**Background**

Households with mostly hard floors, a few rugs, and children or pets want their floors vacuumed and washed every day without handling dirt or filling a bucket. We will sell a robot vacuum mop with a dock. The dock charges the robot, refills its water, and takes away its dirty water and its dust. We plan 30,000 sets a year.

**Goals**

- Vacuum and wash in one pass, and pick up dust right up to the skirting.
- Give 6,000 Pa of suction on demand.
- Clean for 2.5 hours on one charge at an average draw of 30 W, and recharge within 8 hours.
- Travel at 0.25 m/s or faster, and find its way in dark rooms.
- Cross door sills 15 mm high.
- Hold 2.5 L of clean water, 2.5 L of dirty water and 1 L of dust in the dock.
- Let the user fill, empty and rinse everything that gets dirty in daily use without tools.

**Constraints**

- The robot's hard body passes between chair legs 400 mm apart, in any direction, and under furniture with 105 mm of clearance.
- The dock with the robot parked in it, lids shut, takes no more than 400 mm of wall, 600 mm of depth and 300 mm of height.
- The complete set weighs no more than 13 kg dry, so that one adult can carry it.
- The dock runs from a 230 V household socket through a detachable, unearthed lead.
- The set meets the household appliance safety standard IEC 60335. Leaked water must not reach mains parts.
- The factory cost aim is 230 euros a set, packing excluded.

# The design

**One disc for suction, water and a turret**

I start with what the robot must push and lift. My estimate is 3.4 kg dry plus 0.5 kg of water and dirt, so about 38 N on the floor. Chair legs 400 mm apart suggest a round body. I take 350 mm across, with a water tank that bulges 10 mm at the back.

For washing I compare two spinning pads with one wet roller. A pad carries its dirt until something washes it, so the dock would need a wash tray. A roller can be wetted and wrung on every turn, so I choose it. It is 48 mm across and sits 2.8 mm into the floor. Eight jets wet it from above, and a stainless scraper wrings it into a tray. At its rear edge the round body is only 245 mm wide, and drive and end cap need their share of that, so the pile is 203 mm long.

A second, dry brush at the suction mouth would lift more hair from rugs. But bin, fan and battery fill the space ahead of the roller, and the brush needs a sixth motor and gearbox. The cost aim decides: the mouth gets rubber lips only. Two side brushes, 224 mm apart and sweeping 140 mm circles, feed it.

Dark rooms rule out a camera alone, so I buy a lidar. The battery lies under a board at 55 mm, the lid's top is at 80 mm, and the turret ends at 95 mm.

**Five drives from one set of gears**

Bought gearmotors would be simpler, but the cost aim favours shared tools. All five drives start with the same brass pinion and the same two moulded gears, 12:48 twice. The wheels finish with 12:44, which gives 58.7:1. Roller and brushes finish with 12:30, which gives 40:1, and share one gear case.

- **Wheels:** 5,000 rpm / 58.7 = 85 rpm, and on 68 mm tyres that is 0.30 m/s. The rated 0.2 N m gives 0.2 / 0.034 = 5.9 N a wheel, or 11.8 N for both. Peak is 29 N.
- **Roller:** its rated 0.25 N m at 24 mm radius is 10.4 N of rubbing. The wheels can hold that at their rated torque, but only 1.4 N is left for brushes, lips and castor; their drag has to be added up.
- **Side brushes:** 6,000 / 40 = 150 rpm. The rated 0.04 N m gives 0.57 N at the tips. The bristles' drag is still to be measured.

The hardest-worked mesh is the roller's last one. At its 0.8 N m peak it carries 0.8 / 0.012 = 67 N over 5 mm of face. With module 0.8 and a form factor of 0.3 that is about 56 MPa, which glass-filled nylon takes in the small gear. The large one is acetal, which runs quietly against it but yields near 65 MPa, so the board must cut a jammed roller off. Each wheel's output turns in a ball bearing beside the hub and in a plain journal in the cover.

Each wheel hangs on an arm that drops 25 mm. Its spring pulls with 0.6 N/mm x 27 mm = 16 N, 41.5 mm above the pivot, and so presses the tyre down with 16 x 41.5 / 65 = 10 N. At full droop about 4 N remain.

For sills, the nose rises at 25 degrees and its lower edge ends 17.7 mm up. If half the weight lies on the nose, friction of 0.3 asks for 19 x tan 42 = 17 N. The motors have it at their peak. The tyres, with the other 19 N on them, need a grip of 0.9. Grip is the limit, and tyres can't be counted on for that much. So the nose must be flatter, and so must the castor's skids, which rise as steeply: at 15 degrees they take tan 32 = 0.6, which a test must confirm. To end as high, the nose's slope must then be about 30 mm long instead of 17.

The bumper floats on four posts in V-shaped slots, so a knock on the flank also moves it backward onto a switch. Its two springs hold it out with 2.6 N. The push against a sill trips its switches too, so the controller must press on for a moment before it turns away.

**Energy**

The brief needs 30 x 2.5 = 75 Wh. Eight 18650 cells of 2.6 Ah would give 14.6 V x 5.2 Ah = 75.9 Wh, which leaves 1 % for ageing. So I take cells of 3.0 Ah in the same size: 14.6 x 6.0 = 87.6 Wh leaves 14 %. The fan draws 45 W at full suction, so 6,000 Pa is for rugs and not for the whole run. Charging at 0.85 A takes 6.0 / 0.85 = 7.1 h plus the final taper.

**Keeping water and mains apart in the dock**

The robot parks nose first under a hood that holds dust bag and blower. I first try the tanks on top. The hood ends at 226 mm, which leaves 74 mm under the height limit. Over half the hood that is 155 x 125 x 74 mm, or 1.4 L before walls. So the tanks stand behind, and reach down to the base.

The blower takes 800 W, or 3.5 A. The common small two-pin inlet is rated 2.5 A, so I use the 10 A type, IEC C18, which needs no earth. The dock's two water pumps hang in a walled, roofed and drained bay, and the mains parts lie outside it. Housings, frame and bag chamber round the mains are V0 grades.

All six water ports use one silicone valve with a slit that opens at 7 kPa. A full tank puts 124 mm of water on it, 1.2 kPa, so a lifted tank stays shut.

The hood overhangs the bay wall by 97 mm. An inner frame on two legs carries blower and bag, so the outer skin doesn't. A ribbed plate closes the base into a stiff box to carry it by. In 2 mm steel that plate would weigh about 2.0 kg; in 3.5 mm glass-filled PBT with ribs it weighs about 0.8 kg. Steel would use up 1.2 of the 1.8 kg between my mass budget and the limit, so I take the plastic.

**Making, joining and reaching it**

At 30,000 sets a year nearly every shell and gear is injection moulded. That asks for even walls (3.5 mm in the dock, about 2 to 4 mm in the robot), 0.6 degrees of draft and ribs thinner than their wall. PC-ABS serves for shells, glass-filled nylon for arms and gear cases, and clear copolyester for the dock's tanks. Flat seals are die cut from sheet, and the roller's core is stock 38.1 mm tube. I buy motors, fan, blower, pumps, lidar, battery and sensors.

Leads run from the edges of the main board, and those to the rear pass beside the bin. Hoses are 3 x 5 mm silicone, pushed onto barbed tails or bonded into the valves. Gearboxes, wheel modules, wet module and tanks are built aside and set into the chassis. The top frame closes it with eight screws from below, then bumper, battery and roller follow. The dock is built from its base up.

Lid, bin, roller, tray, rear tank, dock tanks and bag come out by hand. A side brush takes one screw. A blocked dust channel opens from below with six.

**Check**

- **One pass, dust to the skirting:** the reach is met, with bristles 7 mm past the flank; the pick-up there is to be tested. The roller leaves about 74 mm along a wall unwashed; the buyer has yet to say whether that will do.
- **6,000 Pa:** the fan's rating, with nothing to spare for leaks and filter; to be tested at the mouth. If it must hold there, a stronger fan is needed.
- **2.5 hours at 30 W:** met on paper, 87.6 Wh for the 75 Wh needed; to be tested, and ageing will eat into the 14 % to spare, so the cells' life down to 75 Wh has to be worked out.
- **8-hour charge:** about 7.5 h estimated; to be tested.
- **Speed:** met at 14.4 V, 0.30 m/s; at a nearly flat pack's 12 V it is 0.25 m/s at best, so ratio and cut-off voltage need another look. **Dark rooms:** met by the lidar.
- **15 mm sills:** not shown; nose and castor skids must be flatter, and are then to be tested.
- **Water:** met. The waste tank's sensor sits 26.5 mm below the rim, and would stop a tank 106 mm deep near 2.1 L. So both tanks are 126 mm deep: 135 x 20 x 196 mm adds 0.5 L below the sensor, which makes 2.6 L. To the brim each holds about 3 L, so the clean tank takes its 2.5 L with room to spare.
- **Dust:** met; the bag has room for about 1.2 L, though it is sold as 1.5 L.
- **No tools:** met for tanks, bin, roller, tray and bag; missed for the side brushes, which take a screw each. Their hubs must snap onto the shafts instead; whether they hold on rugs is to be tested.
- **Robot's size:** met, 350 x 361 x 95 mm.
- **Dock's size:** met, 350 x 545 x 260 mm with the robot in it; the lead's connector at the left side may add some 40 mm of width, which still fits.
- **Mass:** I budget 11.2 kg, and my sum of the pieces is 9.8 kg; met on either, to be weighed.
- **230 V, unearthed lead:** met. **IEC 60335 and leaks:** to be tested.
- **Cost:** not costed; a priced parts list must be set against the 230 euros before release. Shared gears, one roller and one valve serve it.

Some weak spots stay open. The roller doesn't lift, so on rugs only its water stops; it needs a lift, unless the buyer agrees to damp rugs. The tray's snap has little to spare, and its hold is still to be calculated. A full tank hangs from its lid's latch and could drop on a foot. Filled to the brim it weighs 35 N, and the latch carries 35 x 0.38 = 13 N of it. With friction of 0.3, a bead 0.3 mm high would let the hook go at 13 x tan 40 = 11 N. So the bead is 0.7 mm high, which takes 13 x tan 62 = 24 N, and a 3 mm gasket lets it pass when the lid is pressed down. Whether that holds is to be tested with a full tank. Several small mouldings keep sharp inside corners, to be rounded before tools are cut. The rear tank's latch channel shuts off at only 0.6 degrees in its mould, and needs 3 like the frame's seam. The dock board's regulator may run hot if both beacons stay lit, so the board pulses them; its heat is to be tested.

Not yet in the model that follows:

- Snap-on brushes; a springy catch has to be worked out for a socket only 4.2 mm deep, and this holds up its release.
- The flatter nose and castor skids for sills, without which it can't be released either.

The tests of the latch with a full tank, and of the run and the charge, hold it up too.

design.py (build123d, millimetres) builds the pieces and their assembly, and ends with product, the parts list, where each made piece names the folder of its shop programs. Its other words: bodies: what moves as one, the first standing still; joins: how the copies of a body hold; joints: a tree, each at 0 in the pose drawn; stops: copies that meet at the end of a range; couples: gears, screws, belts and cables; springs: their two ends; cables: drawn only; order: each copy with the way it comes from, and how far; show: about six seconds of the product at work; bends: pressed aside as the other moves; yearly: how many are made in a year; spec: the ratings, loads, sizes and flows of such a product; drives: what moves each axis; tools: tool points with their payload. Part 1 of 4:

FILE: design.py
"""Lidar vacuum and roller-mop robot, standing nose first in its dock."""

import math

from build123d import *


# Mouldings and screws
WALL, SHELL, DOCK_WALL, DRAFT = 2, 3, 3.5, 0.6  # the robot's inner parts; its side wall, bin and clean tank; the dock
RIB, HIDDEN_RIB = 2.1, 2.6  # the dock's ribs: behind a face that shows, and in its glass-filled pieces
GATE_WELL = 0.8  # room for the scar of a gate
PILOT, CLEAR, BOSS, GRIP = 2.4, 3.2, 6.4, 9  # for 2.9 thread-forming screws
TAIL, BARB, TAIL_NECK, TAIL_LENGTH, NOZZLE_SHANK = 4, 0.24, 3.4, 6.5, 4.5  # for 3 x 5 hose
M3_CLEAR, PIN_SEAT, PIN_PLAY, NOZZLE_SEAT, VALVE_SEAT = 3.4, 1.98, 2.15, 5.1, 8.6  # holes for M3, 2 mm pins, the glued nozzles and the 9 mm port valves

# The robot's skin. Its own frame: z = 0 where the wheels stand, the nose toward +y.
BODY_R, LID_R, RIM_R, TOP_Z = 175, 141, 144.5, 80
SLOPE, SKIN, THICK_SKIN = 0.44, 2.2, 3.8  # fall of the top chamfer, and its thickness at the edges and between them, measured upright
KEEL_Z, BELLY_Z, FLOOR_Z = 10.5, 12, 14  # the floor is thicker where it carries tank, fan and brush drives
DECK_UNDER, DECK_Z, DECK_TOP = 74, 75.5, 77.5
SEAM_Y, NOSE_R, BUMPER_TRAVEL, BUMPER_LIP_R, LEDGE_Z = -18, 169, 4, 149, 72
BUMPER_Y, BUMPER_FLOAT, BUMPER_WALL, STRAKE_R = SEAM_Y + BUMPER_TRAVEL + 1, 1.9, 3.5, 176.4
NOSE_RAMP, RAMP_Y = 25, 158  # the underside rises toward the nose, and rides up a sill
MODULE_R, MODULE_HALF, MODULE_FACE = 185, 88, 77
MODULE_Y, MODULE_Z, MODULE_TOP = -144.6, 18.5, 57.8
VENT_Y, VENT_Z, VENT_ROWS, VENT_PITCH = (-78, -35), 35, 5, 3.8
SIDE_WINDOW, FRONT_WINDOW, WINDOW_ANGLE, WINDOW_Z = 35, 130, 24, (40, 58)  # half widths
TURRET_Y, TURRET_R, TURRET_RING, TURRET_TOP, CAP_Z, POST_R = 98, 31, 33, 95, 88.5, 29
BUTTON, BUTTON_D, BUTTON_TRAVEL = (72, 86), 15, 0.8
MAGNETS, MAGNET_D = [(x, y) for x in (-100, 100) for y in (-70, 10, 45, 75)], 10

# Gear trains: 12:48, 12:48 and 12:44 at the wheels, 12:30 last at roller and brushes
FINE, COARSE, SHIFT = 0.5, 0.8, 0.3
PINION_TEETH, BIG_TEETH, WHEEL_TEETH, OUTPUT_TEETH = 12, 48, 44, 30
STAGE = FINE * (PINION_TEETH + BIG_TEETH) / 2
ARM_AXES = [COARSE * (PINION_TEETH + WHEEL_TEETH) / 2 + k * STAGE for k in range(3)]  # second gear, first gear, motor
CASE_AXES = [COARSE * (PINION_TEETH + OUTPUT_TEETH) / 2 + k * STAGE for k in range(3)]
CASE_R, ARM_R, CASE_DEPTH, MOTOR_HOLES = 15.7, 21.3, 17, 17
LAYERS = (3, 7, 11.5)  # where the three meshes begin, above the motor's face
CASE_EARS, ARM_EARS = [(31.2, -17.8), (31.2, 17.8)], [(47, -18.4), (47, 18.4), (-23.4, 0)]
SHAFT, SHAFT_FLATS, PINION_PLAY, PINION_LENGTH, PINION_BACKLASH, MOTOR_SEAT = 2.3, 2, 0.04, 4.2, 0.05, 1.5
JOURNAL, BRUSH_FLATS, DOG, DOG_FLATS = 7.6, 6, 7, 5.4

# Wheel modules
WHEEL_Y, WHEEL_R, ARM_X, TYRE, HUB_R = -10, 34, 128, (-20, -2), 28.5
PIVOT, DROOP, LUG_X, LUG_T, SPRING_Z, ANCHOR_Y = (65, -13), 22, 62.5, 4.6, 62.5, -22
WELL_X, WELL_Y, WELL_ROOF, FENDER_TOP = (87.6, 104.5, 129.5, 152.6), (-49, 22, 31, 63.5), 56.2, 72
WELL_EARS = [((100, 10), (WELL_X[1], 10)), ((100, 68), (100, WELL_Y[3])), ((140, -53.5), (140, WELL_Y[0]))]  # each screw, and where its ear meets the wall
WELL_SCREWS = [screw for screw, _ in WELL_EARS]
DROP_SWITCH = (145.7, 27.7)
CASTOR_Y, CASTOR_R, CASTOR_TRAIL, CASTOR_ROOF, CASTOR_STEM, CASTOR_HALF = 137, 13, 6, 31, 42, 10.2

# Side brushes
BRUSH, BRUSH_HEADING, BRUSH_REACH, BRUSH_ARMS = (112, 95), 144, 70, (0, 120, 240)
BRUSH_ARM, BRUSH_Z, BRUSH_SEAT, BRUSH_SOCKET, TUFT_ROOT, TUFT_W, TUFT_T = 38, 5.3, 7.7, (9.2, 13.4), 20, 2.4, 0.8

# Wet roller and water circuit
ROLLER_Y, ROLLER_Z, ROLLER_R, PILE, ROLLER_HALF = -101, 21.2, 24, 5, 101.3
TUBE_D, TUBE_WALL = 38.1, 1.2  # the roller's core is stock tube, 1 1/2 inch
TUNNEL_HALF, TUNNEL_END, TUNNEL_TOP, BUMP_TOP, BUMP_Y, DRIVE_SLANT = 106, 118, 49.5, 36.5, -142, 50
TUNNEL_SCREWS = [(-70, -70.9), (30, -70.9), (-92.4, -139.2), (92.4, -139.2)]
SCRAPER_Z, SCRAPER_T, SCRAPER_Y, SCRAPER_HALF, SCRAPER_LEGS, SCRAPER_BEND, SCRAPER_R = 30, 0.61, -139, 99.5, (17.2, 3.5), 135, 0.8
SCRAPER_SCREWS, TRAY_PEGS, SUMP = [(-60, -134), (60, -134)], [(-42, -133), (42, -133)], (-28, -133)
TRAY_Z, TRAY_WALL, TRAY_CATCHES, STRAINER_D = (BELLY_Z + 0.5, 26), 1.6, (-64, 64), 8
JETS, JET_PITCH = 8, 24
PUMP_X, PUMP_Y, PUMP_R, PUMP_HALF, PUMP_TAIL, PUMP_EARS = 60, -122, 10.5, 24, 4.5, [(-12, -14), (12, -14)]
REAR_PORT_X, REAR_PORT_Z, FRONT_PORT_X, FRONT_PORT_Y, FRONT_PORT_Z = 12, 48, 28, 162, 31
TANK_RIBS, RIB_Y = (-60, -40, -20, 20, 40, 60), (-166, -152)
CAP_SLIDE, CAP_HOOK, CAP_DETENT = 7, (124, -95), (132.4, -83)
RINSE_HOLES, RINSE_SIZE, LEAF_HALF, LEAF_ROOT, LEAF_FLOOR, MODULE_SENSOR = [(-42, -160.5), (42, -160.5)], (32, 14), 11.4, -162, 53.5, (30, 51)
CLEAN_X, CLEAN_Y, CLEAN_TOP, CLEAN_SENSOR = (-103, 8), (-55, -4), 68, (-60, 52)
CLEAN_PORTS, OVERFLOW_Y = {"fill": (-94, 60, 1), "draw": (-10, 60, -1), "overflow": (-54, 62, -1)}, -63  # x, z and the wall that each is in
CLEAN_SCREWS, HOSE = [(-85, -30), (-10, -30)], 5

# Air path
BIN_HALF, BIN_Y, BIN_Z, BIN_TOP, BIN_R, BIN_KEY_R = 84, (2, 58), 23.2, 75.2, 5, 18
THROAT, EMPTYING, PLENUM_TOP, COLLAR_Z = (-22, 22, 18, 28), (24, 48, 38, 50), 21, 7.5
MOUTH = (-70, 70, 15, 25)
CATCH_HALF, CATCH_Z, FILTER_Y = 6, BIN_TOP - 9.6, (5.5, 15.6)
INTAKE_SCREWS = [(x, y) for x in (-79, 79) for y in (8, 52)]
FAN, FAN_R, FAN_Z, FAN_BOLTS, DUCT_Z, DUCT_HALF = (54, -39), 31, (16.6, 46), 26, (48.2, 73.5), 28

# Battery, board, sensors and the posts that join the shells
BATTERY, BATTERY_Y, BAY_ROOF, HATCH_SCREWS = (135, 37, 37), 80, 50, [(-76, 82), (76, 82)]
BOARD_HALF, BOARD_Y, BOARD_Z, BOARD_T, BOARD_NOTCH = 84, (64, 122), 55, 1.6, (-66, -56, 72)
BOARD_SCREWS = [(-79, 70), (79, 70), (-56, 113), (56, 113)]
PLUGS = {"battery": (-63, 78, 0), "left wheel": (-79.5, 84.5, 90), "left brush": (-79.5, 96.5, 90), "roller": (-79.5, 104, 90), "speaker": (-78, 111.5, 90), "pumps": (-72, 100, 90),
         "pads": (-68, 114, 0), "left sensors": (-43, 116.5, 0), "right wheel": (79.5, 101.5, 90), "right brush": (79.5, 114, 90), "fan": (62, 70, 0), "lidar": (44, 69, 0), "right sensors": (43, 116.5, 0),
         "water": (-36, 68, 0), "homing": (-28, 116.5, 0)}
TOWERS, TOWER_TOP = [(-116, 72), (116, 72), (-38, 131), (38, 131), (-138, -76), (138, -76), (-40, -64), (17, -64)], 63
BUMPER_POSTS, POST_TOP, POST_D = [(-159.7, 9), (159.7, 9), (-58, 149), (58, 149)], 62, 9.8
SPRING_SEAT_Y, BUMPER_SPRING_Z, BUMPER_SWITCH, SWITCH_SLANT, HOMING_Y = -16, 16.6, (45.8, 140.7), 25, 152
LIDAR_SCREWS, LIDAR_Z, LIDAR_EAR_Z = [(x, TURRET_Y + y) for x in (-28.6, 28.6) for y in (-28.6, 28.6)], (65, 73.8), 67
SENSORS, WALL_SENSOR, CARPET_SENSOR, SPEAKER = [(-140, 75), (140, 75), (-44, 150.4), (44, 150.4)], (159, 24), (96, -14), (-123, -62)
PAD_X, PAD_Y, PAD_T, PAD_LENGTH, PAD_WIDTH = 24, 114, 0.46, 22, 14
PAD_LEGS, PAD_BEND_R, PAD_HOLE = (PAD_LENGTH, 6), 0.8, 4

# The dock
DOCK_HALF, HOOD_TOP, HOOD_EDGE, HOOD_UNDER, HOOD_Y, HOOD_R = 155, 226, 134, 116, 87, 25
CHEEK_Y, CHEEK_X, BAY_Y, BAY_FLAT, DOCK_SEAM, WING_Y, BULKHEAD_Y = 147, 134, 184, 38, 193, 265, 212
BASE_Y, BASE_R, BASE_HALF, BASE_RIM, BASE_Z, TONGUE = -160, 30, 153, 1, 10, (125, 356)
TRACK_X, TRACK_Y, KERB_Z, CREST_Y, RAMP_TOP_Y = 103, (-16, 18), 19, -122, -101
GUIDE_PLAY, WHEEL_GUIDE, CASTOR_GUIDE = 0.7, (13, (-100, -35, 14), 6), (8, (72, 104, 150), 7)  # flare, mouth, throat and end, height
PITCH = 1.5  # the wheels stand on tracks, so the docked robot leans forward
TRACK_Z = BASE_Z + (CASTOR_Y - CASTOR_TRAIL - WHEEL_Y) * math.sin(math.radians(PITCH)) - (WHEEL_R - CASTOR_R) * (1 - math.cos(math.radians(PITCH)))
HOOD_VENT_Y, HOOD_VENT_Z = (127, 145), 149
PANEL_HALF, PANEL_Y, PANEL_SPLIT, CHAMBER_Z = 143, (97, 209), 58, 133
TANK_X, TANK_HALF, TANK_Y, TANK_RIM, TANK_STEP = 74.5, 71, (221, 347), 236.5, (254, 101.6)
TANK_LID_HALF, TANK_LID_Y, TANK_LID_Z, LATCH_HALF, LATCH_Z = 73.5, (215, 349.5), (239, 260), 20, 229
GRIP_HALF, GRIP_Y, HANDLE_W, HANDLE_T, HANDLE_GAP = 54, (239, 307), 10, 8, 0.9
LID_HINGE, LATCH_HINGE, HANDLE_HINGE, KNUCKLE_X = (353, 239), (218.7, 255.5), (302.5, 256), 40
LID_OPEN, LATCH_OPEN, LATCH_BEAD, LATCH_BEAD_W = 100, 31, 0.7, 3.5
INLET, SERVICE_PORTS = (230, 81), [(218, 26), (244, 26)]
SHELF_Z, BACK_Y, SPIGOT_X, SPIGOT_Y, WET_HALF, WET_Y, LEAD_NOTCH_Z = 98, 248, 22.5, 232, 60, 230.5, 83
FRONT_SCREWS = [(x, y) for x in (-138, 138) for y in (166, 180)]
FRAME_Z, FRAME_Y, LEG_X, LEG_Y, FRAME_RIBS = (121, 124.5), (104, 209), (126.5, 149.5), (157.5, 188.5), [9.5 + 14 * k for k in range(8)]
APRON_HALF, APRON_KNEE, SHELF_RIBS = 108, (92.4, 135.6), (-96, -80, -48, 0, 48, 80, 124, 138)
REAR_SCREWS, CHAMBER_SCREWS, CHAMBER_REST = [(-140, 242.5), (140, 242.5)], [(x, y) for x in (-FRAME_RIBS[7], FRAME_RIBS[2]) for y in (124, 180)], (133, 140)
COVER_SCREWS, COVER_SEAT = [(129, 111), (129, 167.5)], 213
LOW_LEVEL, HIGH_LEVEL, LEVEL_PAD, TANK_MAGNET = (-52, 24), (TANK_X, 210), 2.7, (110, 238)
DUCT_FLOOR, DUCT_TOP, DUCT_CORNERS = 2.5, 15.5, [(19, 32, 3), (102, 32, 8), (102, 158, 8), (124, 178, 8), (124, 204, 8), (96, 204, 8), (74, 168, 8), (74, 56, 8), (19, 56, 3)]
DUCT_COVER_EARS = [((12, 44), (22, 44)), ((66, 66), (76, 56)), ((109, 50), (98, 50)), ((66, 140), (78, 140)), ((109, 140), (98, 140)), ((131, 191), (120, 191))]
RISER, RISER_D, RISER_Z, ELBOW_Z, BLOWER, BLOWER_R, BLOWER_X = (110, 190), 25, (DUCT_TOP, 184), 200, (140, 176), 38, (61, 123)
PARTITION_X, FIN_X, FIN_Y, FIN_TOP, BAG_RIB, COVER_RIB, COVER_GRIP = (54.8, 59.4), (44, 49), range(110, 167, 14), 210, 3, 5.5, (-44, 188)
CONTACT_X, CONTACT_Y, CONTACT_T, CONTACT_W, CONTACT_LEAD = 37, 80, 0.3, 8, (70, 200)
CONTACT_LEGS, CONTACT_BENDS, BEND_R, CONTACT_HOLE = (12, 31, 6), (23, -50), 1.5, 6
DOCK_PUMP, SUPPLY, DOCK_BOARD, DOCK_BOARD_SIZE, MOUNT_Z = (27, 37), (-105, 213), (101, 228), (70, 38), 18  # the pumps by x and z
DOCK_BOARD_SCREWS, BEACON_X, RECEIVER_X, BEACON_Z = [(-31, -15), (31, 15)], 6, 18, 60
DOCK_PLUGS = {"supply": (30.5, 5, 90), "pumps": (30.5, -7, 90), "contacts": (-3.5, -14.5, 0), "levels": (-30.5, 9.5, 90), "beacon": (-29, -4, 90)}
RAMP_FEET, PLATE_FEET, FOOT_Z = [(-135, -132), (135, -132)], [(x, y) for x in (-135, 135) for y in (45, 220)] + [(-110, 328), (110, 328)], 3
PLATE_Y, PLATE_PITCH, PLATE_SCREWS, PLATE_SEAT = (-132, -114), 10, [(-125, 2), (125, 2), (-15, 210), (15, 210)], (3.4, 5)
TANK_GATE_Y, HOOD_GATE_Y = 300, 187


# Sketches and features

def tan(angle):
    return math.tan(math.radians(angle))


def polar(r, angle, x=0, y=0):
    return x + r * math.cos(math.radians(angle)), y + r * math.sin(math.radians(angle))


def sketch(edges):
    face = Face(Wire(edges))
    return face if face.normal_at().Z > 0 else -face


def poly(*corners):
    """An outline through (u, v) or (u, v, corner radius); ("arc", u, v) is a point on an arc between its neighbours."""
    ends, edges, first = [], [], int(corners[0][0] == "arc")
    corners = corners[first:] + corners[:first]
    for before, here, after in zip(corners[-1:] + corners, corners, corners[1:] + corners[:1]):
        if here[0] == "arc":
            ends[-1] += [Vector(here[1:])]
            continue
        at = Vector(here[:2])
        ends.append([at, at])
        if len(here) > 2 and here[2]:
            a, b = (Vector(before[:2]) - at).normalized(), (Vector(after[:2]) - at).normalized()
            half = math.acos(a.dot(b)) / 2
            ends[-1] = [at + a * (here[2] / math.tan(half)), at + b * (here[2] / math.tan(half))]
            edges.append(Edge.make_three_point_arc(ends[-1][0], at + (a + b).normalized() * (here[2] / math.sin(half) - here[2]), ends[-1][1]))
    for here, after in zip(ends, ends[1:] + ends[:1]):
        edges.append(Edge.make_three_point_arc(*here[1:], after[0]) if len(here) > 2 else Edge.make_line(here[1], after[0]))
    return sketch(edges)


def rect(u0, u1, v0, v1, r=0, inset=0):
    (u0, u1), (v0, v1) = sorted((u0, u1)), sorted((v0, v1))
    return poly((u0 + inset, v0 + inset, r), (u1 - inset, v0 + inset, r), (u1 - inset, v1 - inset, r), (u0 + inset, v1 - inset, r))


def tile(u, v, wide, deep, r=0):
    return rect(u - wide / 2, u + wide / 2, v - deep / 2, v + deep / 2, r)


def disc(d, u=0, v=0):
    return sketch([Edge.make_circle(d / 2, Plane.XY.shift_origin((u, v, 0)))])


def discs(d, places):
    return [disc(d, *at) for at in places]


def hull(a, ra, b, rb):
    """Two circles and their outer tangents."""
    way = math.degrees(math.atan2(b[1] - a[1], b[0] - a[0]))
    side = math.degrees(math.acos((ra - rb) / math.dist(a, b)))
    return poly(polar(ra, way + side, *a), ("arc", *polar(ra, way + 180, *a)), polar(ra, way - side, *a),
                polar(rb, way - side, *b), ("arc", *polar(rb, way, *b)), polar(rb, way + side, *b))


def flats(d, across):
    """A shaft end with two flats."""
    u, v = math.sqrt(d * d - across * across) / 2, across / 2
    return poly((u, -v), ("arc", d / 2, 0), (u, v), (-u, v), ("arc", -d / 2, 0), (-u, -v))


def mirrored(*half):
    """An outline that is symmetric about u = 0, from its right half."""
    return poly(*half, *[(c[0], -c[1], c[2]) if c[0] == "arc" else (-c[0], *c[1:]) for c in half[::-1] if c[0] != 0 and c[:2] != ("arc", 0)])


def shrunk(corners, t):
    """An anticlockwise outline of (u, v, corner radius), t inside itself."""
    moved = []
    for before, (u, v, r), after in zip(corners[-1:] + corners, corners, corners[1:] + corners[:1]):
        a, b = Vector(u - before[0], v - before[1]).normalized(), Vector(after[0] - u, after[1] - v).normalized()
        shift = (a + b) * (t / (1 + a.dot(b)))
        moved.append((u - shift.Y, v + shift.X, r and r - math.copysign(1, a.cross(b).Z) * t))
    return poly(*moved)


def teeth(module, count, shift):
    """Spur teeth of 20 degrees, thinned by a tenth of the module for backlash."""
    pitch, pressure = module * count / 2, math.radians(20)
    root, tip = pitch + module * (shift - 1.25), pitch + module * (shift + 1)

    def half(r):
        roll = math.acos(min(1, pitch * math.cos(pressure) / r))
        return math.degrees((math.pi / 2 - 0.1 + 2 * shift * math.tan(pressure)) / count + math.tan(pressure) - pressure - math.tan(roll) + roll)

    mid, corners = (root + tip) / 2, []
    for a in (360 * k / count for k in range(count)):
        corners += [polar(root, a - half(root)), ("arc", *polar(mid, a - half(mid))), polar(tip, a - half(tip)),
                    polar(tip, a + half(tip)), ("arc", *polar(mid, a + half(mid))), polar(root, a + half(root))]
    return poly(*corners)


def prism(face, start, end, draft=DRAFT, along="Z"):
    """A sketch extruded from one level to another, shrinking by the draft. Its u, v are x, y along Z; y, z along X; x, z along Y."""
    plane, way = {"Z": (Plane.XY, 1), "X": (Plane.YZ, 1), "Y": (Plane.XZ, -1)}[along]
    reach = (end - start) * way
    solid = Solid.extrude_taper(face, (0, 0, abs(reach)), draft) if draft else Solid.extrude(face, (0, 0, reach))
    if solid.center().Z * reach < 0:
        solid = solid.mirror(Plane.XY)
    return solid.moved(plane.offset(start * way).location)


def pad(faces, start, end, draft=DRAFT, along="Z", mode=Mode.ADD):
    add([prism(face, start, end, draft, along) for face in (faces if isinstance(faces, list) else [faces])], mode=mode)


def pocket(faces, start, end, draft=DRAFT, along="Z"):
    pad(faces, start, end, draft, along, Mode.SUBTRACT)


def holes(d, places, start, end, along="Z"):
    pocket(discs(d, places), start, end, 0, along)


def turned(*profile):
    """A profile of (radius, z) revolved about the z axis."""
    return Solid.revolve(poly(*profile).moved(Rot(90, 0, 0)), 360, Axis.Z)


def spin(*profile, at=((0, 0),), mode=Mode.ADD):
    add([turned(*profile).moved(Pos(*place)) for place in at], mode=mode)


def tail(root, way):
    """The outside of a barbed hose tail, from its root to its tip."""
    r, neck = TAIL / 2, root + way * TAIL_NECK
    return [(r + 0.04, root), (r, neck), (r + BARB, neck), (r - 0.05, root + way * TAIL_LENGTH)]


def pilots(places, mouth, end, along="Z"):
    pocket(discs(PILOT, places), mouth, end, along=along)


def bosses(places, root, tip, along="Z"):
    """Screw bosses, cored down to their wall."""
    pad(discs(BOSS, places), root, tip, along=along)
    pilots(places, tip, root, along)


def both_sides(places):
    return [(side * x, y) for side in (-1, 1) for x, y in places]


def towers(places, root, tip, d):
    """Hollow towers in which a screw goes up to its seat."""
    pad(discs(d, places), root, tip)
    pocket(discs(d - 2.8, places), root, tip - WALL)
    holes(CLEAR, places, tip - WALL, tip)


def sharp_edges(solid, way=1):
    """The sharp inside corners of a solid, or with way -1 its outside ones."""
    met, found = {}, []
    for face in solid.faces():
        for edge in face.edges():
            normal = face.normal_at(edge @ 0.5)
            if edge in met and way * met[edge].cross(normal).dot(edge % 0.5) > 0.6:
                found.append(edge)
            met[edge] = normal
    return found


def blend(part, r, where=lambda at: True):
    """Rounds the inside corners that a part has so far."""
    fillet([edge for edge in sharp_edges(part) if where(edge @ 0.5)], r)


def rounded(room, r, where=lambda at: True):
    """A room to cut away, which leaves round inside corners."""
    return room.fillet(r, [edge for edge in sharp_edges(room, -1) if where(edge @ 0.5)])


def chamfer_z(r):
    """Height of the robot's top chamfer at a radius."""
    return TOP_Z - SLOPE * (r - RIM_R)


def on_circle(r, x):
    """The point of a circle about the robot's centre that lies behind it at x."""
    return x, -math.sqrt(r * r - x * x)


# Gearboxes. Their frame: the output on the z axis, the motor toward +x and below z = 0.

def gear_shell(axes, output_r, ears):
    """The case that all five gear trains share: floor, wall, pin seats, motor seat and screw ears."""
    second, first, motor = ((x, 0) for x in axes)
    pad([hull((0, 0), output_r, motor, CASE_R), *discs(BOSS, ears)], CASE_DEPTH, 0)
    pocket(hull((0, 0), output_r - WALL, motor, CASE_R - WALL), CASE_DEPTH, WALL)
    pad(disc(4.6, *second), WALL, LAYERS[1] - 0.2)
    pad(disc(5, *first), WALL, LAYERS[0] - 0.2)
    holes(PIN_SEAT, [first, second], 0, CASE_DEPTH)
    holes(6.5, [motor], 0, WALL)
    for d, floor in ((2.8, 0), (5.4, MOTOR_SEAT)):
        holes(d, [(axes[2], y * MOTOR_HOLES / 2) for y in (-1, 1)], floor, WALL)
    for mouth in (0, CASE_DEPTH):
        pilots(ears, mouth, CASE_DEPTH / 2)


def gear_lid(axes, output_r, ears, journal):
    pad([hull((0, 0), output_r, (axes[2], 0), CASE_R), *discs(BOSS, ears)], CASE_DEPTH, CASE_DEPTH + WALL, 0)
    pad(disc(5.4, axes[1]), CASE_DEPTH, LAYERS[2] - 0.2)
    holes(2.05, [(x, 0) for x in axes[:2]], 0, CASE_DEPTH + WALL)
    holes(CLEAR, ears, CASE_DEPTH, CASE_DEPTH + WALL)
    holes(journal + 0.2, [(0, 0)], CASE_DEPTH, CASE_DEPTH + WALL)


def make_gear_case():
    with BuildPart() as p:
        gear_shell(CASE_AXES, CASE_R, CASE_EARS)
        holes(DOG + 0.2, [(0, 0)], 0, WALL)
    return p.part


def make_gear_cover():
    with BuildPart() as p:
        gear_lid(CASE_AXES, CASE_R, CASE_EARS, JOURNAL)
    return p.part


def make_pinion():
    """Slides onto the two flats of the motor's shaft, where retaining compound holds it."""
    with BuildPart() as p:
        pad(teeth(FINE, PINION_TEETH, SHIFT), 0, PINION_LENGTH, 0)
        pocket(flats(SHAFT + PINION_PLAY, SHAFT_FLATS + PINION_PLAY), 0, PINION_LENGTH, 0)
    return p.part


def cluster_gear(small_module, start, end):
    with BuildPart() as p:
        pad(teeth(FINE, BIG_TEETH, -SHIFT), start, start + 3.5, 0)
        pad(teeth(small_module, PINION_TEETH, SHIFT), start + 3.5, end, 0)
        spin((5.5, start), (9.4, start), (9.2, start + 1.3), (5.7, start + 1.3), mode=Mode.SUBTRACT)
        holes(2.12, [(0, 0)], start, end)
    return p.part


def make_first_gear():
    return cluster_gear(FINE, LAYERS[0], LAYERS[2] - 0.4)


def make_second_gear():
    return cluster_gear(COARSE, LAYERS[1], CASE_DEPTH - 0.2)


def last_wheel(count, hub):
    """The output's toothed rim and web."""
    rim, top = COARSE * (count / 2 - 1.55) - 2, CASE_DEPTH - 0.5
    pad(teeth(COARSE, count, -SHIFT), LAYERS[2], top, 0)
    spin((hub, top), (rim, top), (rim - 0.2, top - 2.6), (hub + 0.2, top - 2.6), mode=Mode.SUBTRACT)


def make_wheel_gear():
    """Last gear and axle in one: it runs in a 688 bearing, which the hub clamps on it, and in the cover; two flats drive the hub."""
    with BuildPart() as p:
        last_wheel(WHEEL_TEETH, 6)
        spin((0, -10.7), (3.98, -10.7), (3.98, -6), (4.8, -6), (5, LAYERS[2]), (6, LAYERS[2]), (6, CASE_DEPTH - 0.2), (5, CASE_DEPTH - 0.2), (5, 19), (0, 19))
        pad(flats(7.96, 6), -10.7, -15.7)
        pocket(disc(5.6), 19, -6)
        pilots([(0, 0)], -16, -6)
    return p.part


def output_gear(low, high):
    last_wheel(OUTPUT_TEETH, 4.8)
    spin((0, low), (DOG / 2, low), (DOG / 2, 2.2), (4.1, 2.2), (4.2, LAYERS[2]), (4.9, LAYERS[2]), (4.8, CASE_DEPTH - 0.2), (JOURNAL / 2, CASE_DEPTH - 0.2), (JOURNAL / 2, high), (0, high))


BRUSH_CASE_Z = FLOOR_Z + CASE_DEPTH + WALL


def make_brush_gear():
    end, shoulder = (BRUSH_CASE_Z - z for z in BRUSH_SOCKET)
    with BuildPart() as p:
        output_gear(0, shoulder)
        pad(flats(JOURNAL, BRUSH_FLATS), shoulder, end)
        pocket(disc(3.4), 0, 15)
        pilots([(0, 0)], end, 15)
    return p.part


def make_dog_gear():
    with BuildPart() as p:
        output_gear(-3.2, 19)
        pad(flats(DOG, DOG_FLATS), -3.2, -8.7)
        pocket(disc(3.2), 19, -7)
    return p.part


def wheel_arm():
    """The right arm: gear case, bearing seat, pivot tube and the lug that the spring pulls."""
    peg = (LUG_X, SPRING_Z - WHEEL_R)
    with BuildPart() as p:
        pad(disc(9, *PIVOT), CASE_DEPTH, WELL_X[0] + WALL + 0.5 - ARM_X)
        pad(disc(6.6, *PIVOT), CASE_DEPTH, WELL_X[3] - WALL - 0.5 - ARM_X)
        pad(rect(LUG_X - LUG_T / 2, LUG_X + LUG_T / 2, 8, peg[1] + 3, 1), CASE_DEPTH, 10)
        pad(disc(3.2, *peg), 10, 2.5)
        gear_shell(ARM_AXES, ARM_R, ARM_EARS)
        spin((0, 0), (10.4, 0), (10.2, -11), (0, -11))
        spin((0, WALL), (8.2, WALL), (8.1, -4.5), (7.2, -4.5), (7.2, -6), (8.04, -6), (8.04, -10.6), (8.3, -11), (0, -11), mode=Mode.SUBTRACT)
        holes(3.96, [PIVOT], 24, 15)
        pocket(disc(5.3, *PIVOT), WELL_X[0] + WALL + 0.5 - ARM_X, 15)
    return p.part


def make_wheel_arm_right():
    return wheel_arm()


def make_wheel_arm_left():
    return mirror(wheel_arm(), Plane.XZ)


def make_arm_cover():
    with BuildPart() as p:
        gear_lid(ARM_AXES, ARM_R, ARM_EARS, 10)
        holes(7, [PIVOT, (PIVOT[0], -PIVOT[1])], CASE_DEPTH, CASE_DEPTH + WALL)
    return p.part


def make_wheel_hub():
    """Dished over the bearing seat, which keeps hair out; six keys drive the tyre."""
    with BuildPart() as p:
        spin((0, -18), (5.2, -18), (6.5, TYRE[0]), (HUB_R - 0.2, TYRE[0]), (HUB_R, TYRE[1]), (HUB_R - WALL, TYRE[1]), (HUB_R - WALL - 0.2, -18, WALL / 2), (7.6, -18, WALL / 2), (5.6, -15), (5.2, -11), (0, -11))
        pad([rect(12, HUB_R - 1, -0.7, 0.7).moved(Rot(Z=60 * k)) for k in range(6)], -18, -12)
        pad([rect(HUB_R - 1, HUB_R + 1, -1.5, 1.5).moved(Rot(Z=60 * k + 30)) for k in range(6)], TYRE[1], -8)
        pocket(flats(8.1, 6.1), -11, -16)
        holes(CLEAR, [(0, 0)], -18, -16)
    return p.part


def make_tyre():
    """Stretched over the hub."""
    with BuildPart() as p:
        spin((HUB_R - 0.85, TYRE[0]), (WHEEL_R - 1, TYRE[0]), (WHEEL_R, TYRE[0] + 1), (WHEEL_R, TYRE[1] - 1), (WHEEL_R - 1, TYRE[1]), (HUB_R - 0.65, TYRE[1]))
        for edge, phase in zip(TYRE, (4.5, 13.5)):
            pocket([rect(WHEEL_R - 1.8, WHEEL_R + 1, -1.4, 1.4).moved(Rot(Z=18 * k + phase)) for k in range(20)], edge, sum(TYRE) / 2)
        pocket([rect(HUB_R - 1, HUB_R + 1.1, -1.6, 1.6).moved(Rot(Z=60 * k + 30)) for k in range(6)], TYRE[1], -8.2)
    return p.part


PIVOT_YZ = (WHEEL_Y + PIVOT[0], WHEEL_R + PIVOT[1])


def switch_pegs(x, y, z, slant=0):
    pad(discs(1.94, [polar(r, slant, x, y) for r in (-3.25, 3.25)]), z, z + 5, 0)


def well_plan(t, side=1):
    (x0, x1, _, x3), (y0, y1, _, y3) = WELL_X, WELL_Y
    corners = ((x1 + t, y0 + t, 4 - t), (x3 - t, y0 + t, 4 - t), (x3 - t, y3 - t, 4 - t), (x0 + t, y3 - t, 4 - t), (x0 + t, y1 + t, 4 - t), (x1 + t, y1 + t, 1 + t))
    return poly(*[(side * x, y, r) for x, y, r in corners])


def wheel_housing():
    """The right housing, in the robot's frame; it goes in from below. Its roof is the arm's upper stop, the slot's end its lower one."""
    (x0, x1, x2, x3), (y0, _, y2, _), top, low = WELL_X, WELL_Y, WELL_ROOF + WALL, BELLY_Z - WALL
    stop = PIVOT_YZ[0] + (LUG_X - LUG_T / 2 - PIVOT[0]) / math.cos(math.radians(DROOP)) - (top - PIVOT_YZ[1]) * tan(DROOP)
    with BuildPart() as p:
        pad(well_plan(0), BELLY_Z, top)
        pad(rect(x1, x2, y0, y2, 4), BELLY_Z, FENDER_TOP)
        pad([hull(screw, 4, root, 5.5) for screw, root in WELL_EARS], low, BELLY_Z, 0)
        for room in (prism(well_plan(WALL), low, WELL_ROOF), prism(rect(x1, x2, y0, y2, 2, WALL), low, FENDER_TOP - WALL)):
            add(rounded(room, WALL / 2, lambda at: at.Z > BELLY_Z), mode=Mode.SUBTRACT)
        pad(tile(ARM_X + 14.5, WHEEL_Y, 5, 8, 1), WELL_ROOF, WHEEL_R + ARM_R)
        pad(disc(4, ARM_X + 6, ANCHOR_Y), top, SPRING_Z + 4.5)
        switch_pegs(*DROP_SWITCH, top)
        pocket([rect(x2 + 0.3, ARM_X + 18, stop, PIVOT_YZ[0] + 1), tile(x0 + 7.5, 42, 8, 16, 2)], WELL_ROOF, top, 0)  # the second passes the motor's plug
        holes(CLEAR, WELL_SCREWS, low, BELLY_Z)
        holes(4.2, [PIVOT_YZ], x0 - 1, x3 + 1, "X")
    return p.part


def make_wheel_housing_right():
    return wheel_housing()


def make_wheel_housing_left():
    return mirror(wheel_housing(), Plane.YZ)


def make_castor_fork():
    """Its cheeks are skids, which lift the wheel onto a sill."""
    axle, plate = (-CASTOR_TRAIL, CASTOR_R), CASTOR_ROOF - 3
    with BuildPart() as p:
        for side in (-1, 1):
            pad(rect(side * 7.4, side * CASTOR_HALF, -14, 17), plate, 3)
        pad(poly((-15, 16), (-9, 3.6, 3), (-3, 3.6, 3), (18, 13.4), (18, plate), (-15, plate)), -12, 12, 0, "X", Mode.INTERSECT)
        spin((0, plate), (20, plate), (19.8, plate + WALL), (6, plate + WALL), (6, CASTOR_ROOF), (3.3, CASTOR_ROOF), (3.18, CASTOR_STEM), (0, CASTOR_STEM))
        holes(2.96, [axle], -12, 12, "X")
        pilots([(0, 0)], CASTOR_STEM, plate)
    return p.part


def make_castor_wheel():
    edge, rim = CASTOR_R - 1.2, CASTOR_R - 3
    with BuildPart() as p:
        spin((1.6, -7), (3.4, -7), (3.6, -1), (rim - 0.1, -1), (rim + 0.1, -7), (edge, -7), ("arc", CASTOR_R, 0), (edge, 7), (rim + 0.1, 7), (rim - 0.1, 1), (3.6, 1), (3.4, 7), (1.6, 7))
    return p.part


def make_side_brush():
    """A hub with three springy arms; a tuft lies in the groove under each."""
    top = BRUSH_Z + 1.6
    with BuildPart() as p:
        spin((0, BRUSH_SEAT), (3.1, BRUSH_SEAT), (3.2, BRUSH_Z), (9, BRUSH_Z), (9, top), (6, top + 0.6), (5.8, BRUSH_SOCKET[1]), (0, BRUSH_SOCKET[1]))
        pad([hull((8, 0), 3.6, (BRUSH_ARM - 2.6, 0), 2.6).moved(Rot(Z=arm)) for arm in BRUSH_ARMS], BRUSH_Z, top, 0)
        pocket([rect(TUFT_ROOT, BRUSH_ARM + 1, -TUFT_W / 2 - 0.05, TUFT_W / 2 + 0.05).moved(Rot(Z=arm)) for arm in BRUSH_ARMS], BRUSH_Z, BRUSH_Z + TUFT_T, 0)
        pocket(flats(JOURNAL + 0.1, BRUSH_FLATS + 0.1), *BRUSH_SOCKET[::-1])
        holes(CLEAR, [(0, 0)], BRUSH_SEAT, BRUSH_SOCKET[0])
    return p.part


def make_bristle_tuft():
    knee, foot, half = BRUSH_ARM + 3, BRUSH_REACH - 11, TUFT_W / 2
    under = [(TUFT_ROOT, BRUSH_Z), (knee, BRUSH_Z), (foot, 0), (BRUSH_REACH, 0)]
    strands = [corner for k in (-1, 0, 1) for corner in ((BRUSH_REACH, 2.4 * k - 0.7), (BRUSH_REACH, 2.4 * k + 0.7), (knee + 8, 1.2 * k + 0.6))][:-1]
    with BuildPart() as p:
        pad(poly(*under, *[(r, z + TUFT_T) for r, z in under[::-1]]), -4, 4, 0, "Y")
        pad(poly((TUFT_ROOT, -half), (BRUSH_ARM, -half), *strands, (BRUSH_ARM, half), (TUFT_ROOT, half)), 0, 8, 0, mode=Mode.INTERSECT)
    return p.part


# The robot's body, in the robot's frame

def beside(x, y, heading):
    """The screw ears of a gear case whose output stands at x, y."""
    return [polar(math.hypot(u, v), heading + math.degrees(math.atan2(v, u)), x, y) for u, v in CASE_EARS]


BRUSH_SCREWS = both_sides(beside(*BRUSH, BRUSH_HEADING))
DRIVE_EARS, TAB = beside(ROLLER_Y, ROLLER_Z, DRIVE_SLANT), 2.4
FAN_FEET = [polar(FAN_BOLTS - 2, a, *FAN) for a in (90, 210, 330)]
DUCT_EARS = [polar(FAN_BOLTS, a, *FAN) for a in (200, 280)]
PAD_SCREWS = both_sides([(PAD_X, PAD_Y)])
PUMP_SCREWS = [(side * PUMP_X + u, PUMP_Y + v) for side in (-1, 1) for u, v in PUMP_EARS]
JET_PLACES = [((k - (JETS - 1) / 2) * JET_PITCH, ROLLER_Y) for k in range(JETS)]
SPRAY_HALF = JET_PLACES[-1][0] + 6


def under_chamfer(solids):
    """Ends bosses and ribs in the middle of the sloping skin."""
    limit = turned((0, 0), (190, 0), (190, chamfer_z(190) - 1), (RIM_R + 5, chamfer_z(RIM_R + 5) - 1), (RIM_R + 5, DECK_Z + 1), (0, DECK_Z + 1))
    add([solid & limit for solid in solids])


def vent_slots():
    length = (VENT_Y[1] - VENT_Y[0] - 3) / 3
    return [rect(y, y + length, z, z + 1.8) for y in (VENT_Y[0] + k * (length + 1.5) for k in range(3)) for z in (VENT_Z + k * VENT_PITCH for k in range(VENT_ROWS))]


def bumper_room():
    return prism(rect(-200, 200, SEAM_Y - 0.5, 200), 70, 0)


def module_room():
    return prism(rect(-MODULE_HALF - 0.6, MODULE_HALF + 0.6, -200, -143), 70, FLOOR_Z)


def floor_notch():
    return prism(rect(-70, 70, -200, RIB_Y[1]), 20, 0)


def under_ramp(z, y=RAMP_Y):
    """All that lies under a level which turns up toward the nose at y."""
    top = z + (STRAKE_R - y) * tan(NOSE_RAMP)
    return prism(poly((-260, -20), (260, -20), (260, top), (STRAKE_R, top), (y, z), (-260, z)), -260, 260, 0, "X")


def bin_plan(t):
    """One large corner lets the bin in one way round only."""
    return shrunk([(-BIN_HALF, BIN_Y[0], BIN_R), (BIN_HALF, BIN_Y[0], BIN_R), (BIN_HALF, BIN_Y[1], BIN_R), (-BIN_HALF, BIN_Y[1], BIN_KEY_R)], t)


def post_slot(x, y):
    """The springs centre a post in the V, whose flanks turn a knock from the side backward, onto the switches."""
    r = POST_D / 2 + 0.2
    half, apex, back = r + BUMPER_FLOAT, y - 0.18 + r * math.sqrt(2), y - BUMPER_TRAVEL - 0.4 - r
    return poly((x, apex, r), (x - half, apex - half, r), (x - half, back, r), (x + half, back, r), (x + half, apex - half, r))


def make_chassis():
    """Floor, side walls with their vents and every seat for the inside."""
    bay = tile(0, BATTERY_Y, BATTERY[0] + 2, BATTERY[1] + 1.6, 1.5)
    blind = HATCH_SCREWS + INTAKE_SCREWS + PAD_SCREWS + both_sides(WELL_SCREWS)
    bend, (hook_x, hook_y), keel = RAMP_Y - BUMPER_TRAVEL, CAP_HOOK, [rect(1.5 - WELL_X[1], WELL_X[1] - 1.5, -71, -3, 3)]
    keel += [poly(*[(side * x, y, 2) for x, y in ((107, 65), (134, 65), (134, 84), (118, 104), (96, 122), (68, 138), (50, 132), (50, 105), (83, 105), (83, 76), (107, 76))]) for side in (-1, 1)]
    with BuildPart() as p:
        spin((0, BELLY_Z), (171.5, BELLY_Z), (BODY_R - 0.5, 15), (BODY_R, chamfer_z(BODY_R) - SKIN), (BODY_R - SHELL, chamfer_z(BODY_R - SHELL) - SKIN), (BODY_R - 0.5 - SHELL, FLOOR_Z, 1.2), (0, FLOOR_Z))
        pad([rect(side * 165, side * 172.4, SEAM_Y - 2.4, 0) for side in (-1, 1)], 14.6, 61)
        add([bumper_room(), module_room(), floor_notch()], mode=Mode.SUBTRACT)
        inside = rounded(turned((0, FLOOR_Z), (NOSE_R - WALL, FLOOR_Z), (NOSE_R - 1.85, 24), (0, 24)) - under_ramp(FLOOR_Z, bend), WALL / 2, lambda at: at.Z < 23)
        add((turned((0, BELLY_Z), (NOSE_R, BELLY_Z), (NOSE_R - 0.15, 24), (0, 24)) - inside) & prism(rect(-200, 200, SEAM_Y - 2, 200), 0, 30))
        # wells for bin, battery and castor, and the plenum under the bin
        pad(bin_plan(-2.7), FLOOR_Z, 46)
        pad(tile(0, BATTERY_Y, BATTERY[0] + 6, BATTERY[1] + 5.6, 3.5), FLOOR_Z, BAY_ROOF + WALL)
        pocket(bin_plan(-0.8), 54, FLOOR_Z)
        pad(rect(-73, 73, 12, 56, 4), FLOOR_Z, PLENUM_TOP)
        pad(disc(47, 0, CASTOR_Y), FLOOR_Z, CASTOR_ROOF + WALL)
        pad(disc(10.6, 0, CASTOR_Y), CASTOR_ROOF + WALL, CASTOR_STEM - 0.3)
        pocket(bay, BELLY_Z, BAY_ROOF)
        pocket(disc(43, 0, CASTOR_Y), BELLY_Z, CASTOR_ROOF)
        pocket([rect(-71, 71, 14, 31, 2), rect(-71, EMPTYING[0] - 6, 33, 54, 2), rect(EMPTYING[1] + 6, 71, 33, 54, 2)], BELLY_Z, PLENUM_TOP - WALL)
        pocket(rect(*EMPTYING, 1, -4), BELLY_Z, PLENUM_TOP)
        blend(p.part, WALL / 2, lambda at: math.hypot(at.X, at.Y) < NOSE_R - 5 and at.Y > -5 and (at.Z < PLENUM_TOP or at.Z > BAY_ROOF - 1 or at.Y > BATTERY_Y))
        pocket(rect(*THROAT, 2), PLENUM_TOP - WALL, PLENUM_TOP)
        pocket(disc(6.8, 0, CASTOR_Y), CASTOR_ROOF, CASTOR_STEM)
        pocket(tile(-57, 67, 21.5, 8, 1), BAY_ROOF, BAY_ROOF + WALL)  # passes the battery's plug
        # posts, bosses and ribs
        towers(TOWERS, BELLY_Z, TOWER_TOP, 10.4)
        pad(discs(8.4, BOARD_SCREWS), FLOOR_Z, BOARD_Z)
        pocket(discs(4.8, BOARD_SCREWS), BELLY_Z, BOARD_Z - GRIP - 1.5)
        pilots(BOARD_SCREWS, BOARD_Z, BOARD_Z - GRIP)
        pad(discs(BOSS, blind), FLOOR_Z, BIN_Z)
        pilots(blind, BELLY_Z, BIN_Z - 1.2)
        pad(discs(5.8, FAN_FEET), FLOOR_Z, FAN_Z[0])  # the fan's screws clamp on these, not on its pad
        holes(M3_CLEAR, FAN_FEET, BELLY_Z, FAN_Z[0])
        for x in TANK_RIBS:  # ribs that carry the dirty tank
            pad(poly((-145, FLOOR_Z), (RIB_Y[1], FLOOR_Z), (RIB_Y[0], MODULE_Z - 2), (RIB_Y[0], MODULE_Z), (-145.2, MODULE_Z)), x - 1, x + 1, 0, "X")
        pad([rect(-88, 88, -144.4, -142.6), rect(-76, 76, RIB_Y[1], RIB_Y[1] + 1.6)], FLOOR_Z, MODULE_Z - 0.2)  # these stiffen the strip that they stand on
        switch_pegs(0, HOMING_Y, CASTOR_ROOF + WALL)
        for side in (-1, 1):
            x = side * BUMPER_POSTS[1][0]
            pad(poly(*[(x + u, SPRING_SEAT_Y + v) for u, v in ((-4.3, -2), (4.3, -2), (4.3, 12), (2.8, 12), (2.8, 0), (-2.8, 0), (-2.8, 12), (-4.3, 12))]), FLOOR_Z, 21)
            pad(tile(side * FRONT_PORT_X, FRONT_PORT_Y - 2.4, 15, 2.4), FLOOR_Z, FRONT_PORT_Z + 5)
            pocket(poly(*[(side * FRONT_PORT_X + u, FRONT_PORT_Z + v) for u, v in ((-4.4, 6), (-4.3, 0))], ("arc", side * FRONT_PORT_X, FRONT_PORT_Z - 4.25),
                        *[(side * FRONT_PORT_X + u, FRONT_PORT_Z + v) for u, v in ((4.3, 0), (4.4, 6))]), FRONT_PORT_Y - 4, FRONT_PORT_Y, 0, "Y")
            switch_pegs(side * BUMPER_SWITCH[0], BUMPER_SWITCH[1], FLOOR_Z, -side * SWITCH_SLANT)
        add(under_ramp(BELLY_Z, bend), mode=Mode.SUBTRACT)
        pad(keel, BELLY_Z, KEEL_Z, 30)
        pocket([*discs(6.6, CLEAN_SCREWS + FAN_FEET + TUNNEL_SCREWS[:2] + BRUSH_SCREWS + BOARD_SCREWS[2:]), *discs(8.6, TOWERS), *discs(15, both_sides([BRUSH])), disc(11, *CARPET_SENSOR),
                disc(HOSE + 1, CLEAN_PORTS["overflow"][0], OVERFLOW_Y)], KEEL_Z, BELLY_Z, 0)
        # openings in the floor
        pocket([well_plan(-0.3, side) for side in (-1, 1)]
               + [poly((-103.4, -75), (TUNNEL_END - WALL, -75, 2), (TUNNEL_END - WALL, -120.7), (109, -127.3), (101, -131.2), (81.5, -140), (-81.5, -140), (-101, -131.2), (-103.4, -127)), rect(-125.6, -TUNNEL_HALF + 0.2, -115.6, -83)]
               + [tile(x, -140, 13, 1.8) for x in TRAY_CATCHES] + [rect(hook_x - 0.2, hook_x + CAP_SLIDE + 2.8, hook_y - 5.3, hook_y + 5.3), disc(4, *CAP_DETENT), disc(HOSE, CLEAN_PORTS["overflow"][0], OVERFLOW_Y)]
               + [post_slot(*at) for at in BUMPER_POSTS]
               + [tile(*at, 7, 4) for at in SENSORS + [WALL_SENSOR]] + [tile(side * (PAD_X + PAD_LENGTH - 3), PAD_Y, 2.4, PAD_WIDTH + 1) for side in (-1, 1)]
               + [disc(10, *CARPET_SENSOR), *discs(13, both_sides([BRUSH]))]
               + discs(CLEAR, TUNNEL_SCREWS + CLEAN_SCREWS + BRUSH_SCREWS), BELLY_Z, FLOOR_Z + 1, 0)
        for side in (-1, 1):
            pocket(vent_slots(), side * 150, side * 180, 0, "X")
    return p.part


def frame_plan():
    """The rear half from above: it swells over the water module, and has a notch for the thumb."""
    side = math.sqrt(BODY_R ** 2 - (SEAM_Y + 2) ** 2)
    return mirrored((25, -MODULE_R + 4.5), on_circle(MODULE_R, 25), ("arc", *on_circle(MODULE_R, 50)), on_circle(MODULE_R, MODULE_FACE), on_circle(BODY_R, MODULE_HALF), ("arc", *on_circle(BODY_R, 140)), (side, SEAM_Y + 2))


def before_seam():
    """What lies ahead of the frame's seam, which leans 3 degrees so that the mould can shut on it"""
    return prism(poly((SEAM_Y + 30 * tan(3), LEDGE_Z - 30), (200, LEDGE_Z - 30), (200, LEDGE_Z + 30), (SEAM_Y - 30 * tan(3), LEDGE_Z + 30)), -210, 210, 0, "X")

def make_top_frame():
    rim = [(RIM_R, TOP_Z), (LID_R + 0.3, TOP_Z), (LID_R + 0.2, DECK_TOP), (0, DECK_TOP), (0, DECK_UNDER)]
    corner = (on_circle(MODULE_R - 0.5, MODULE_FACE), (MODULE_HALF - 0.3, -151.3), (MODULE_HALF - 1.8, -150.4), on_circle(MODULE_R - 1.6, MODULE_FACE - 1.4))
    skirts = [rect(-20, 20, -180.2, -178.8)] + [poly(*[(side * x, y) for x, y in corner]) for side in (-1, 1)]
    with BuildPart() as p:
        spin(*rim, (RIM_R - 1, DECK_UNDER), (RIM_R - 0.9, TOP_Z - THICK_SKIN + 0.4, 0.8), (164.5, chamfer_z(164.5) - THICK_SKIN), (169.5, chamfer_z(169.5) - SKIN), (190, chamfer_z(190) - SKIN), (190, chamfer_z(190)))
        pad(frame_plan(), 50, 90, 0, mode=Mode.INTERSECT)
        add(before_seam(), mode=Mode.SUBTRACT)
        add(turned(*rim, (RIM_R - SHELL, DECK_UNDER, 1.5), (RIM_R - SHELL + 0.1, LEDGE_Z - SHELL), (152.3, LEDGE_Z - SHELL), (152.3, LEDGE_Z), (RIM_R + 0.1, LEDGE_Z)) & before_seam())
        lip = turned((170.2, 62.6), (171.7, 62.6), (171.8, 66.6), (170.1, 67.4))  # locates the frame in the chassis
        add([lip & prism(rect(side * 100, side * 180, -150, SEAM_Y - 7), 70, 60) for side in (-1, 1)])
        under_chamfer([prism(face, DECK_Z + 1, TOWER_TOP) for face in discs(BOSS, TOWERS)] + [prism(face, 68, MODULE_TOP + 2.2) for face in skirts])
        under_chamfer([prism(tile(side * 66, -149, 1.6, 8), DECK_Z, MODULE_TOP + 2.2) for side in (-1, 1)])  # keep the water module from tipping
        pocket([disc(73, 0, TURRET_Y), *discs(12, LIDAR_SCREWS), disc(BUTTON_D + 4.6, *BUTTON)], DECK_UNDER, DECK_Z, 0)  # seats of turret guard and button
        pad(discs(BOSS, LIDAR_SCREWS), DECK_Z, LIDAR_EAR_Z)
        pad(disc(BUTTON_D + 3.4, *BUTTON), DECK_TOP, TOP_Z)
        pilots(TOWERS, TOWER_TOP, TOWER_TOP + GRIP)
        pilots(LIDAR_SCREWS, LIDAR_EAR_Z, LIDAR_EAR_Z + GRIP)
        pocket(rect(-20, 20, LID_R - 5, RIM_R + 1), TOP_Z + 1, DECK_TOP - 0.8, 0)  # here a finger gets under the lid
        pocket([bin_plan(-0.6), rect(-CATCH_HALF - 4, CATCH_HALF + 4, BIN_Y[0] - 2.4, BIN_Y[1] + 2.4, 1), disc(2 * TURRET_RING + 0.4, 0, TURRET_Y), disc(BUTTON_D + 0.5, *BUTTON)], DECK_UNDER, TOP_Z)
        holes(MAGNET_D + 0.2, MAGNETS, DECK_TOP, DECK_TOP - 1.05)
    return p.part


def make_lid():
    with BuildPart() as p:
        spin((0, DECK_TOP), (LID_R - 0.2, DECK_TOP), (LID_R - 0.2, TOP_Z - 0.5), (LID_R - 0.7, TOP_Z), (0, TOP_Z))
        pocket([disc(2 * TURRET_RING + 0.6, 0, TURRET_Y), disc(BUTTON_D + 3.9, *BUTTON)], DECK_TOP, TOP_Z)
        holes(MAGNET_D + 0.2, MAGNETS, DECK_TOP, DECK_TOP + 1.05)
    return p.part


BUMPER_Z = BELLY_Z - 0.2
WINDOWS = [(SIDE_WINDOW, 90 - WINDOW_ANGLE), (SIDE_WINDOW, WINDOW_ANGLE - 90), (FRONT_WINDOW, 0)]


def bumper_shell(outside, inside):
    """A layer of the bumper's leaning wall, between two depths under its face."""
    lean = 60 * tan(DRAFT)
    return turned((BODY_R - inside, BUMPER_Z), (BODY_R - outside, BUMPER_Z), (BODY_R - outside - lean, BUMPER_Z + 60), (BODY_R - inside - lean, BUMPER_Z + 60))


def sight(half, inset=0):
    return prism(rect(-half, half, *WINDOW_Z, 3 - inset, inset), 108, 200, 0, "Y")


def side_opening(side):
    """Cut straight across the robot, so that a slide can draw it"""
    ends = [polar(r, WINDOW_ANGLE + math.degrees(math.asin(u / r)))[1] for r, u in ((BODY_R - BUMPER_WALL - 0.4, -SIDE_WINDOW), (BODY_R - 0.6, SIDE_WINDOW))]
    return prism(rect(*ends, *WINDOW_Z, 2.5), side * 130, side * 200, 0, "X")


def bumper_ports():
    return [prism(disc(15, x, FRONT_PORT_Z), 160, 200, 0, "Y") for x in (-FRONT_PORT_X, FRONT_PORT_X)]


def wall_sensor_eye():
    return prism(tile(WALL_SENSOR[1], 28, 12, 8, 1), 167, 200, 0, "X")


def bumper_side():
    return prism(rect(-200, 200, BUMPER_Y, 200), 0, 90)


def make_bumper():
    edge, bead = BODY_R - 0.6, BUMPER_LIP_R + 4.2
    with BuildPart() as p:
        spin((BODY_R, BUMPER_Z), (edge, chamfer_z(edge)), (bead, chamfer_z(bead)), (BUMPER_LIP_R + WALL, TOP_Z), (BUMPER_LIP_R + 0.2, TOP_Z), (BUMPER_LIP_R, LEDGE_Z + 0.1), (BUMPER_LIP_R + 1.8, LEDGE_Z + 0.1),
             (BUMPER_LIP_R + 1.9, chamfer_z(BUMPER_LIP_R + 1.9) - SKIN), (157, chamfer_z(157) - SKIN), (161.5, chamfer_z(161.5) - THICK_SKIN), (edge - BUMPER_WALL, chamfer_z(edge - BUMPER_WALL) - THICK_SKIN, 1.75),
             (BODY_R - BUMPER_WALL - 0.2, 29), (BODY_R - WALL - 0.15, 24.5), (BODY_R - WALL, BUMPER_Z))  # thinner below, where it passes the chassis's nose
        add(bumper_side(), mode=Mode.INTERSECT)
        add(turned((174, BUMPER_Z), (STRAKE_R, BUMPER_Z), (STRAKE_R - 0.2, 22), (174, 24.5)) & prism(rect(-200, 200, 48, 200), 0, 30))  # rubbing strake
        under_chamfer([prism(face, DECK_Z, POST_TOP) for face in discs(BOSS, BUMPER_POSTS)])
        pilots(BUMPER_POSTS, POST_TOP, POST_TOP + GRIP)
        add([side_opening(-1), side_opening(1), sight(FRONT_WINDOW), *bumper_ports(), wall_sensor_eye(), under_ramp(BUMPER_Z)], mode=Mode.SUBTRACT)
    return p.part


def window(half):
    back, (low, high) = BUMPER_WALL + 0.08, WINDOW_Z
    with BuildPart() as p:
        add(bumper_shell(0.5, back) & sight(half, 0.06))
        spin((BODY_R - back - 1, low + 0.05), (BODY_R, low + 0.2), (BODY_R, high - 0.2), (BODY_R - back - 1, high - 0.05), mode=Mode.INTERSECT)  # draft on the pane's edges
        pad(rect(-half, half, low - 5, high + 5, 0, 0.05), 108, 200, along="Y", mode=Mode.INTERSECT)
        add((bumper_shell(back, back + 1.4) & sight(half, -2)) - sight(half, 1.6))
    return p.part


def make_side_window():
    return window(SIDE_WINDOW)


def make_front_window():
    return window(FRONT_WINDOW)


def make_bumper_strip():
    """Closes the bumper under the floor, and is the nose's ramp; its four posts float in the floor's slots"""
    low = BUMPER_Z - WALL
    with BuildPart() as p:
        spin((164.7, low), (BODY_R, low), (BODY_R, 24), (164.7, 24))
        add(bumper_side(), mode=Mode.INTERSECT)
        pad([hull(at, 6.5, (at[0] * 1.04, at[1] * 1.04), 7.5) for at in BUMPER_POSTS] + [rect(-25, 25, 161.5, 170, 2)], low, 24, 0)
        add(under_ramp(BUMPER_Z) - under_ramp(low), mode=Mode.INTERSECT)
        add(turned((171.7, BUMPER_Z), (172.9, BUMPER_Z), (172.85, FLOOR_Z + 1), (171.8, FLOOR_Z + 1)) & prism(rect(-200, 200, BUMPER_Y + 1, 20), low, 30))  # leads a knock from the side into the posts' feet
        pocket([rect(x - BUMPER_FLOAT, x + BUMPER_FLOAT, y, y + BUMPER_TRAVEL, 3.1, -3.2) for x, y in BRUSH_SCREWS if y > BRUSH[1] + 20], low, BUMPER_Z, 0)
        pad(discs(POST_D, BUMPER_POSTS), BUMPER_Z, POST_TOP)
        pocket(discs(POST_D - 2.8, BUMPER_POSTS), low, POST_TOP - WALL)
        holes(CLEAR, BUMPER_POSTS, POST_TOP - WALL, POST_TOP)
    return p.part


def make_turret_guard():
    ears = [(x, y - TURRET_Y) for x, y in LIDAR_SCREWS]
    with BuildPart() as p:
        spin((30.5, LIDAR_Z[1]), (36, LIDAR_Z[1]), (36, DECK_Z), (TURRET_RING, DECK_Z), (TURRET_RING - 0.1, 80.8), (31.6, 82), (30.6, 82))
        pad([hull((0.85 * x, 0.85 * y), 3.4, (x, y), 5.4) for x, y in ears], LIDAR_Z[1], DECK_Z, 0)
        holes(BOSS + 0.3, ears, LIDAR_Z[1], DECK_Z)
        pad([rect(POST_R - 1.8, TURRET_R + 0.2, -1.3, 1.3).moved(Rot(Z=a)) for a in range(45, 360, 90)], LIDAR_Z[1], CAP_Z)
        pad([rect(POST_R - 1.5, POST_R + 0.1, -1, 1).moved(Rot(Z=a)) for a in range(45, 360, 90)], CAP_Z, TURRET_TOP - 1.85)
    return p.part


def make_turret_cap():
    with BuildPart() as p:
        spin((0, TURRET_TOP), (TURRET_R - 0.9, TURRET_TOP), (TURRET_R - 0.1, TURRET_TOP - 0.8), (TURRET_R, CAP_Z), (POST_R + 0.25, CAP_Z), (POST_R + 0.15, TURRET_TOP - 1.8), (0, TURRET_TOP - 1.8))
    return p.part


SWITCH_Z = BOARD_Z + BOARD_T
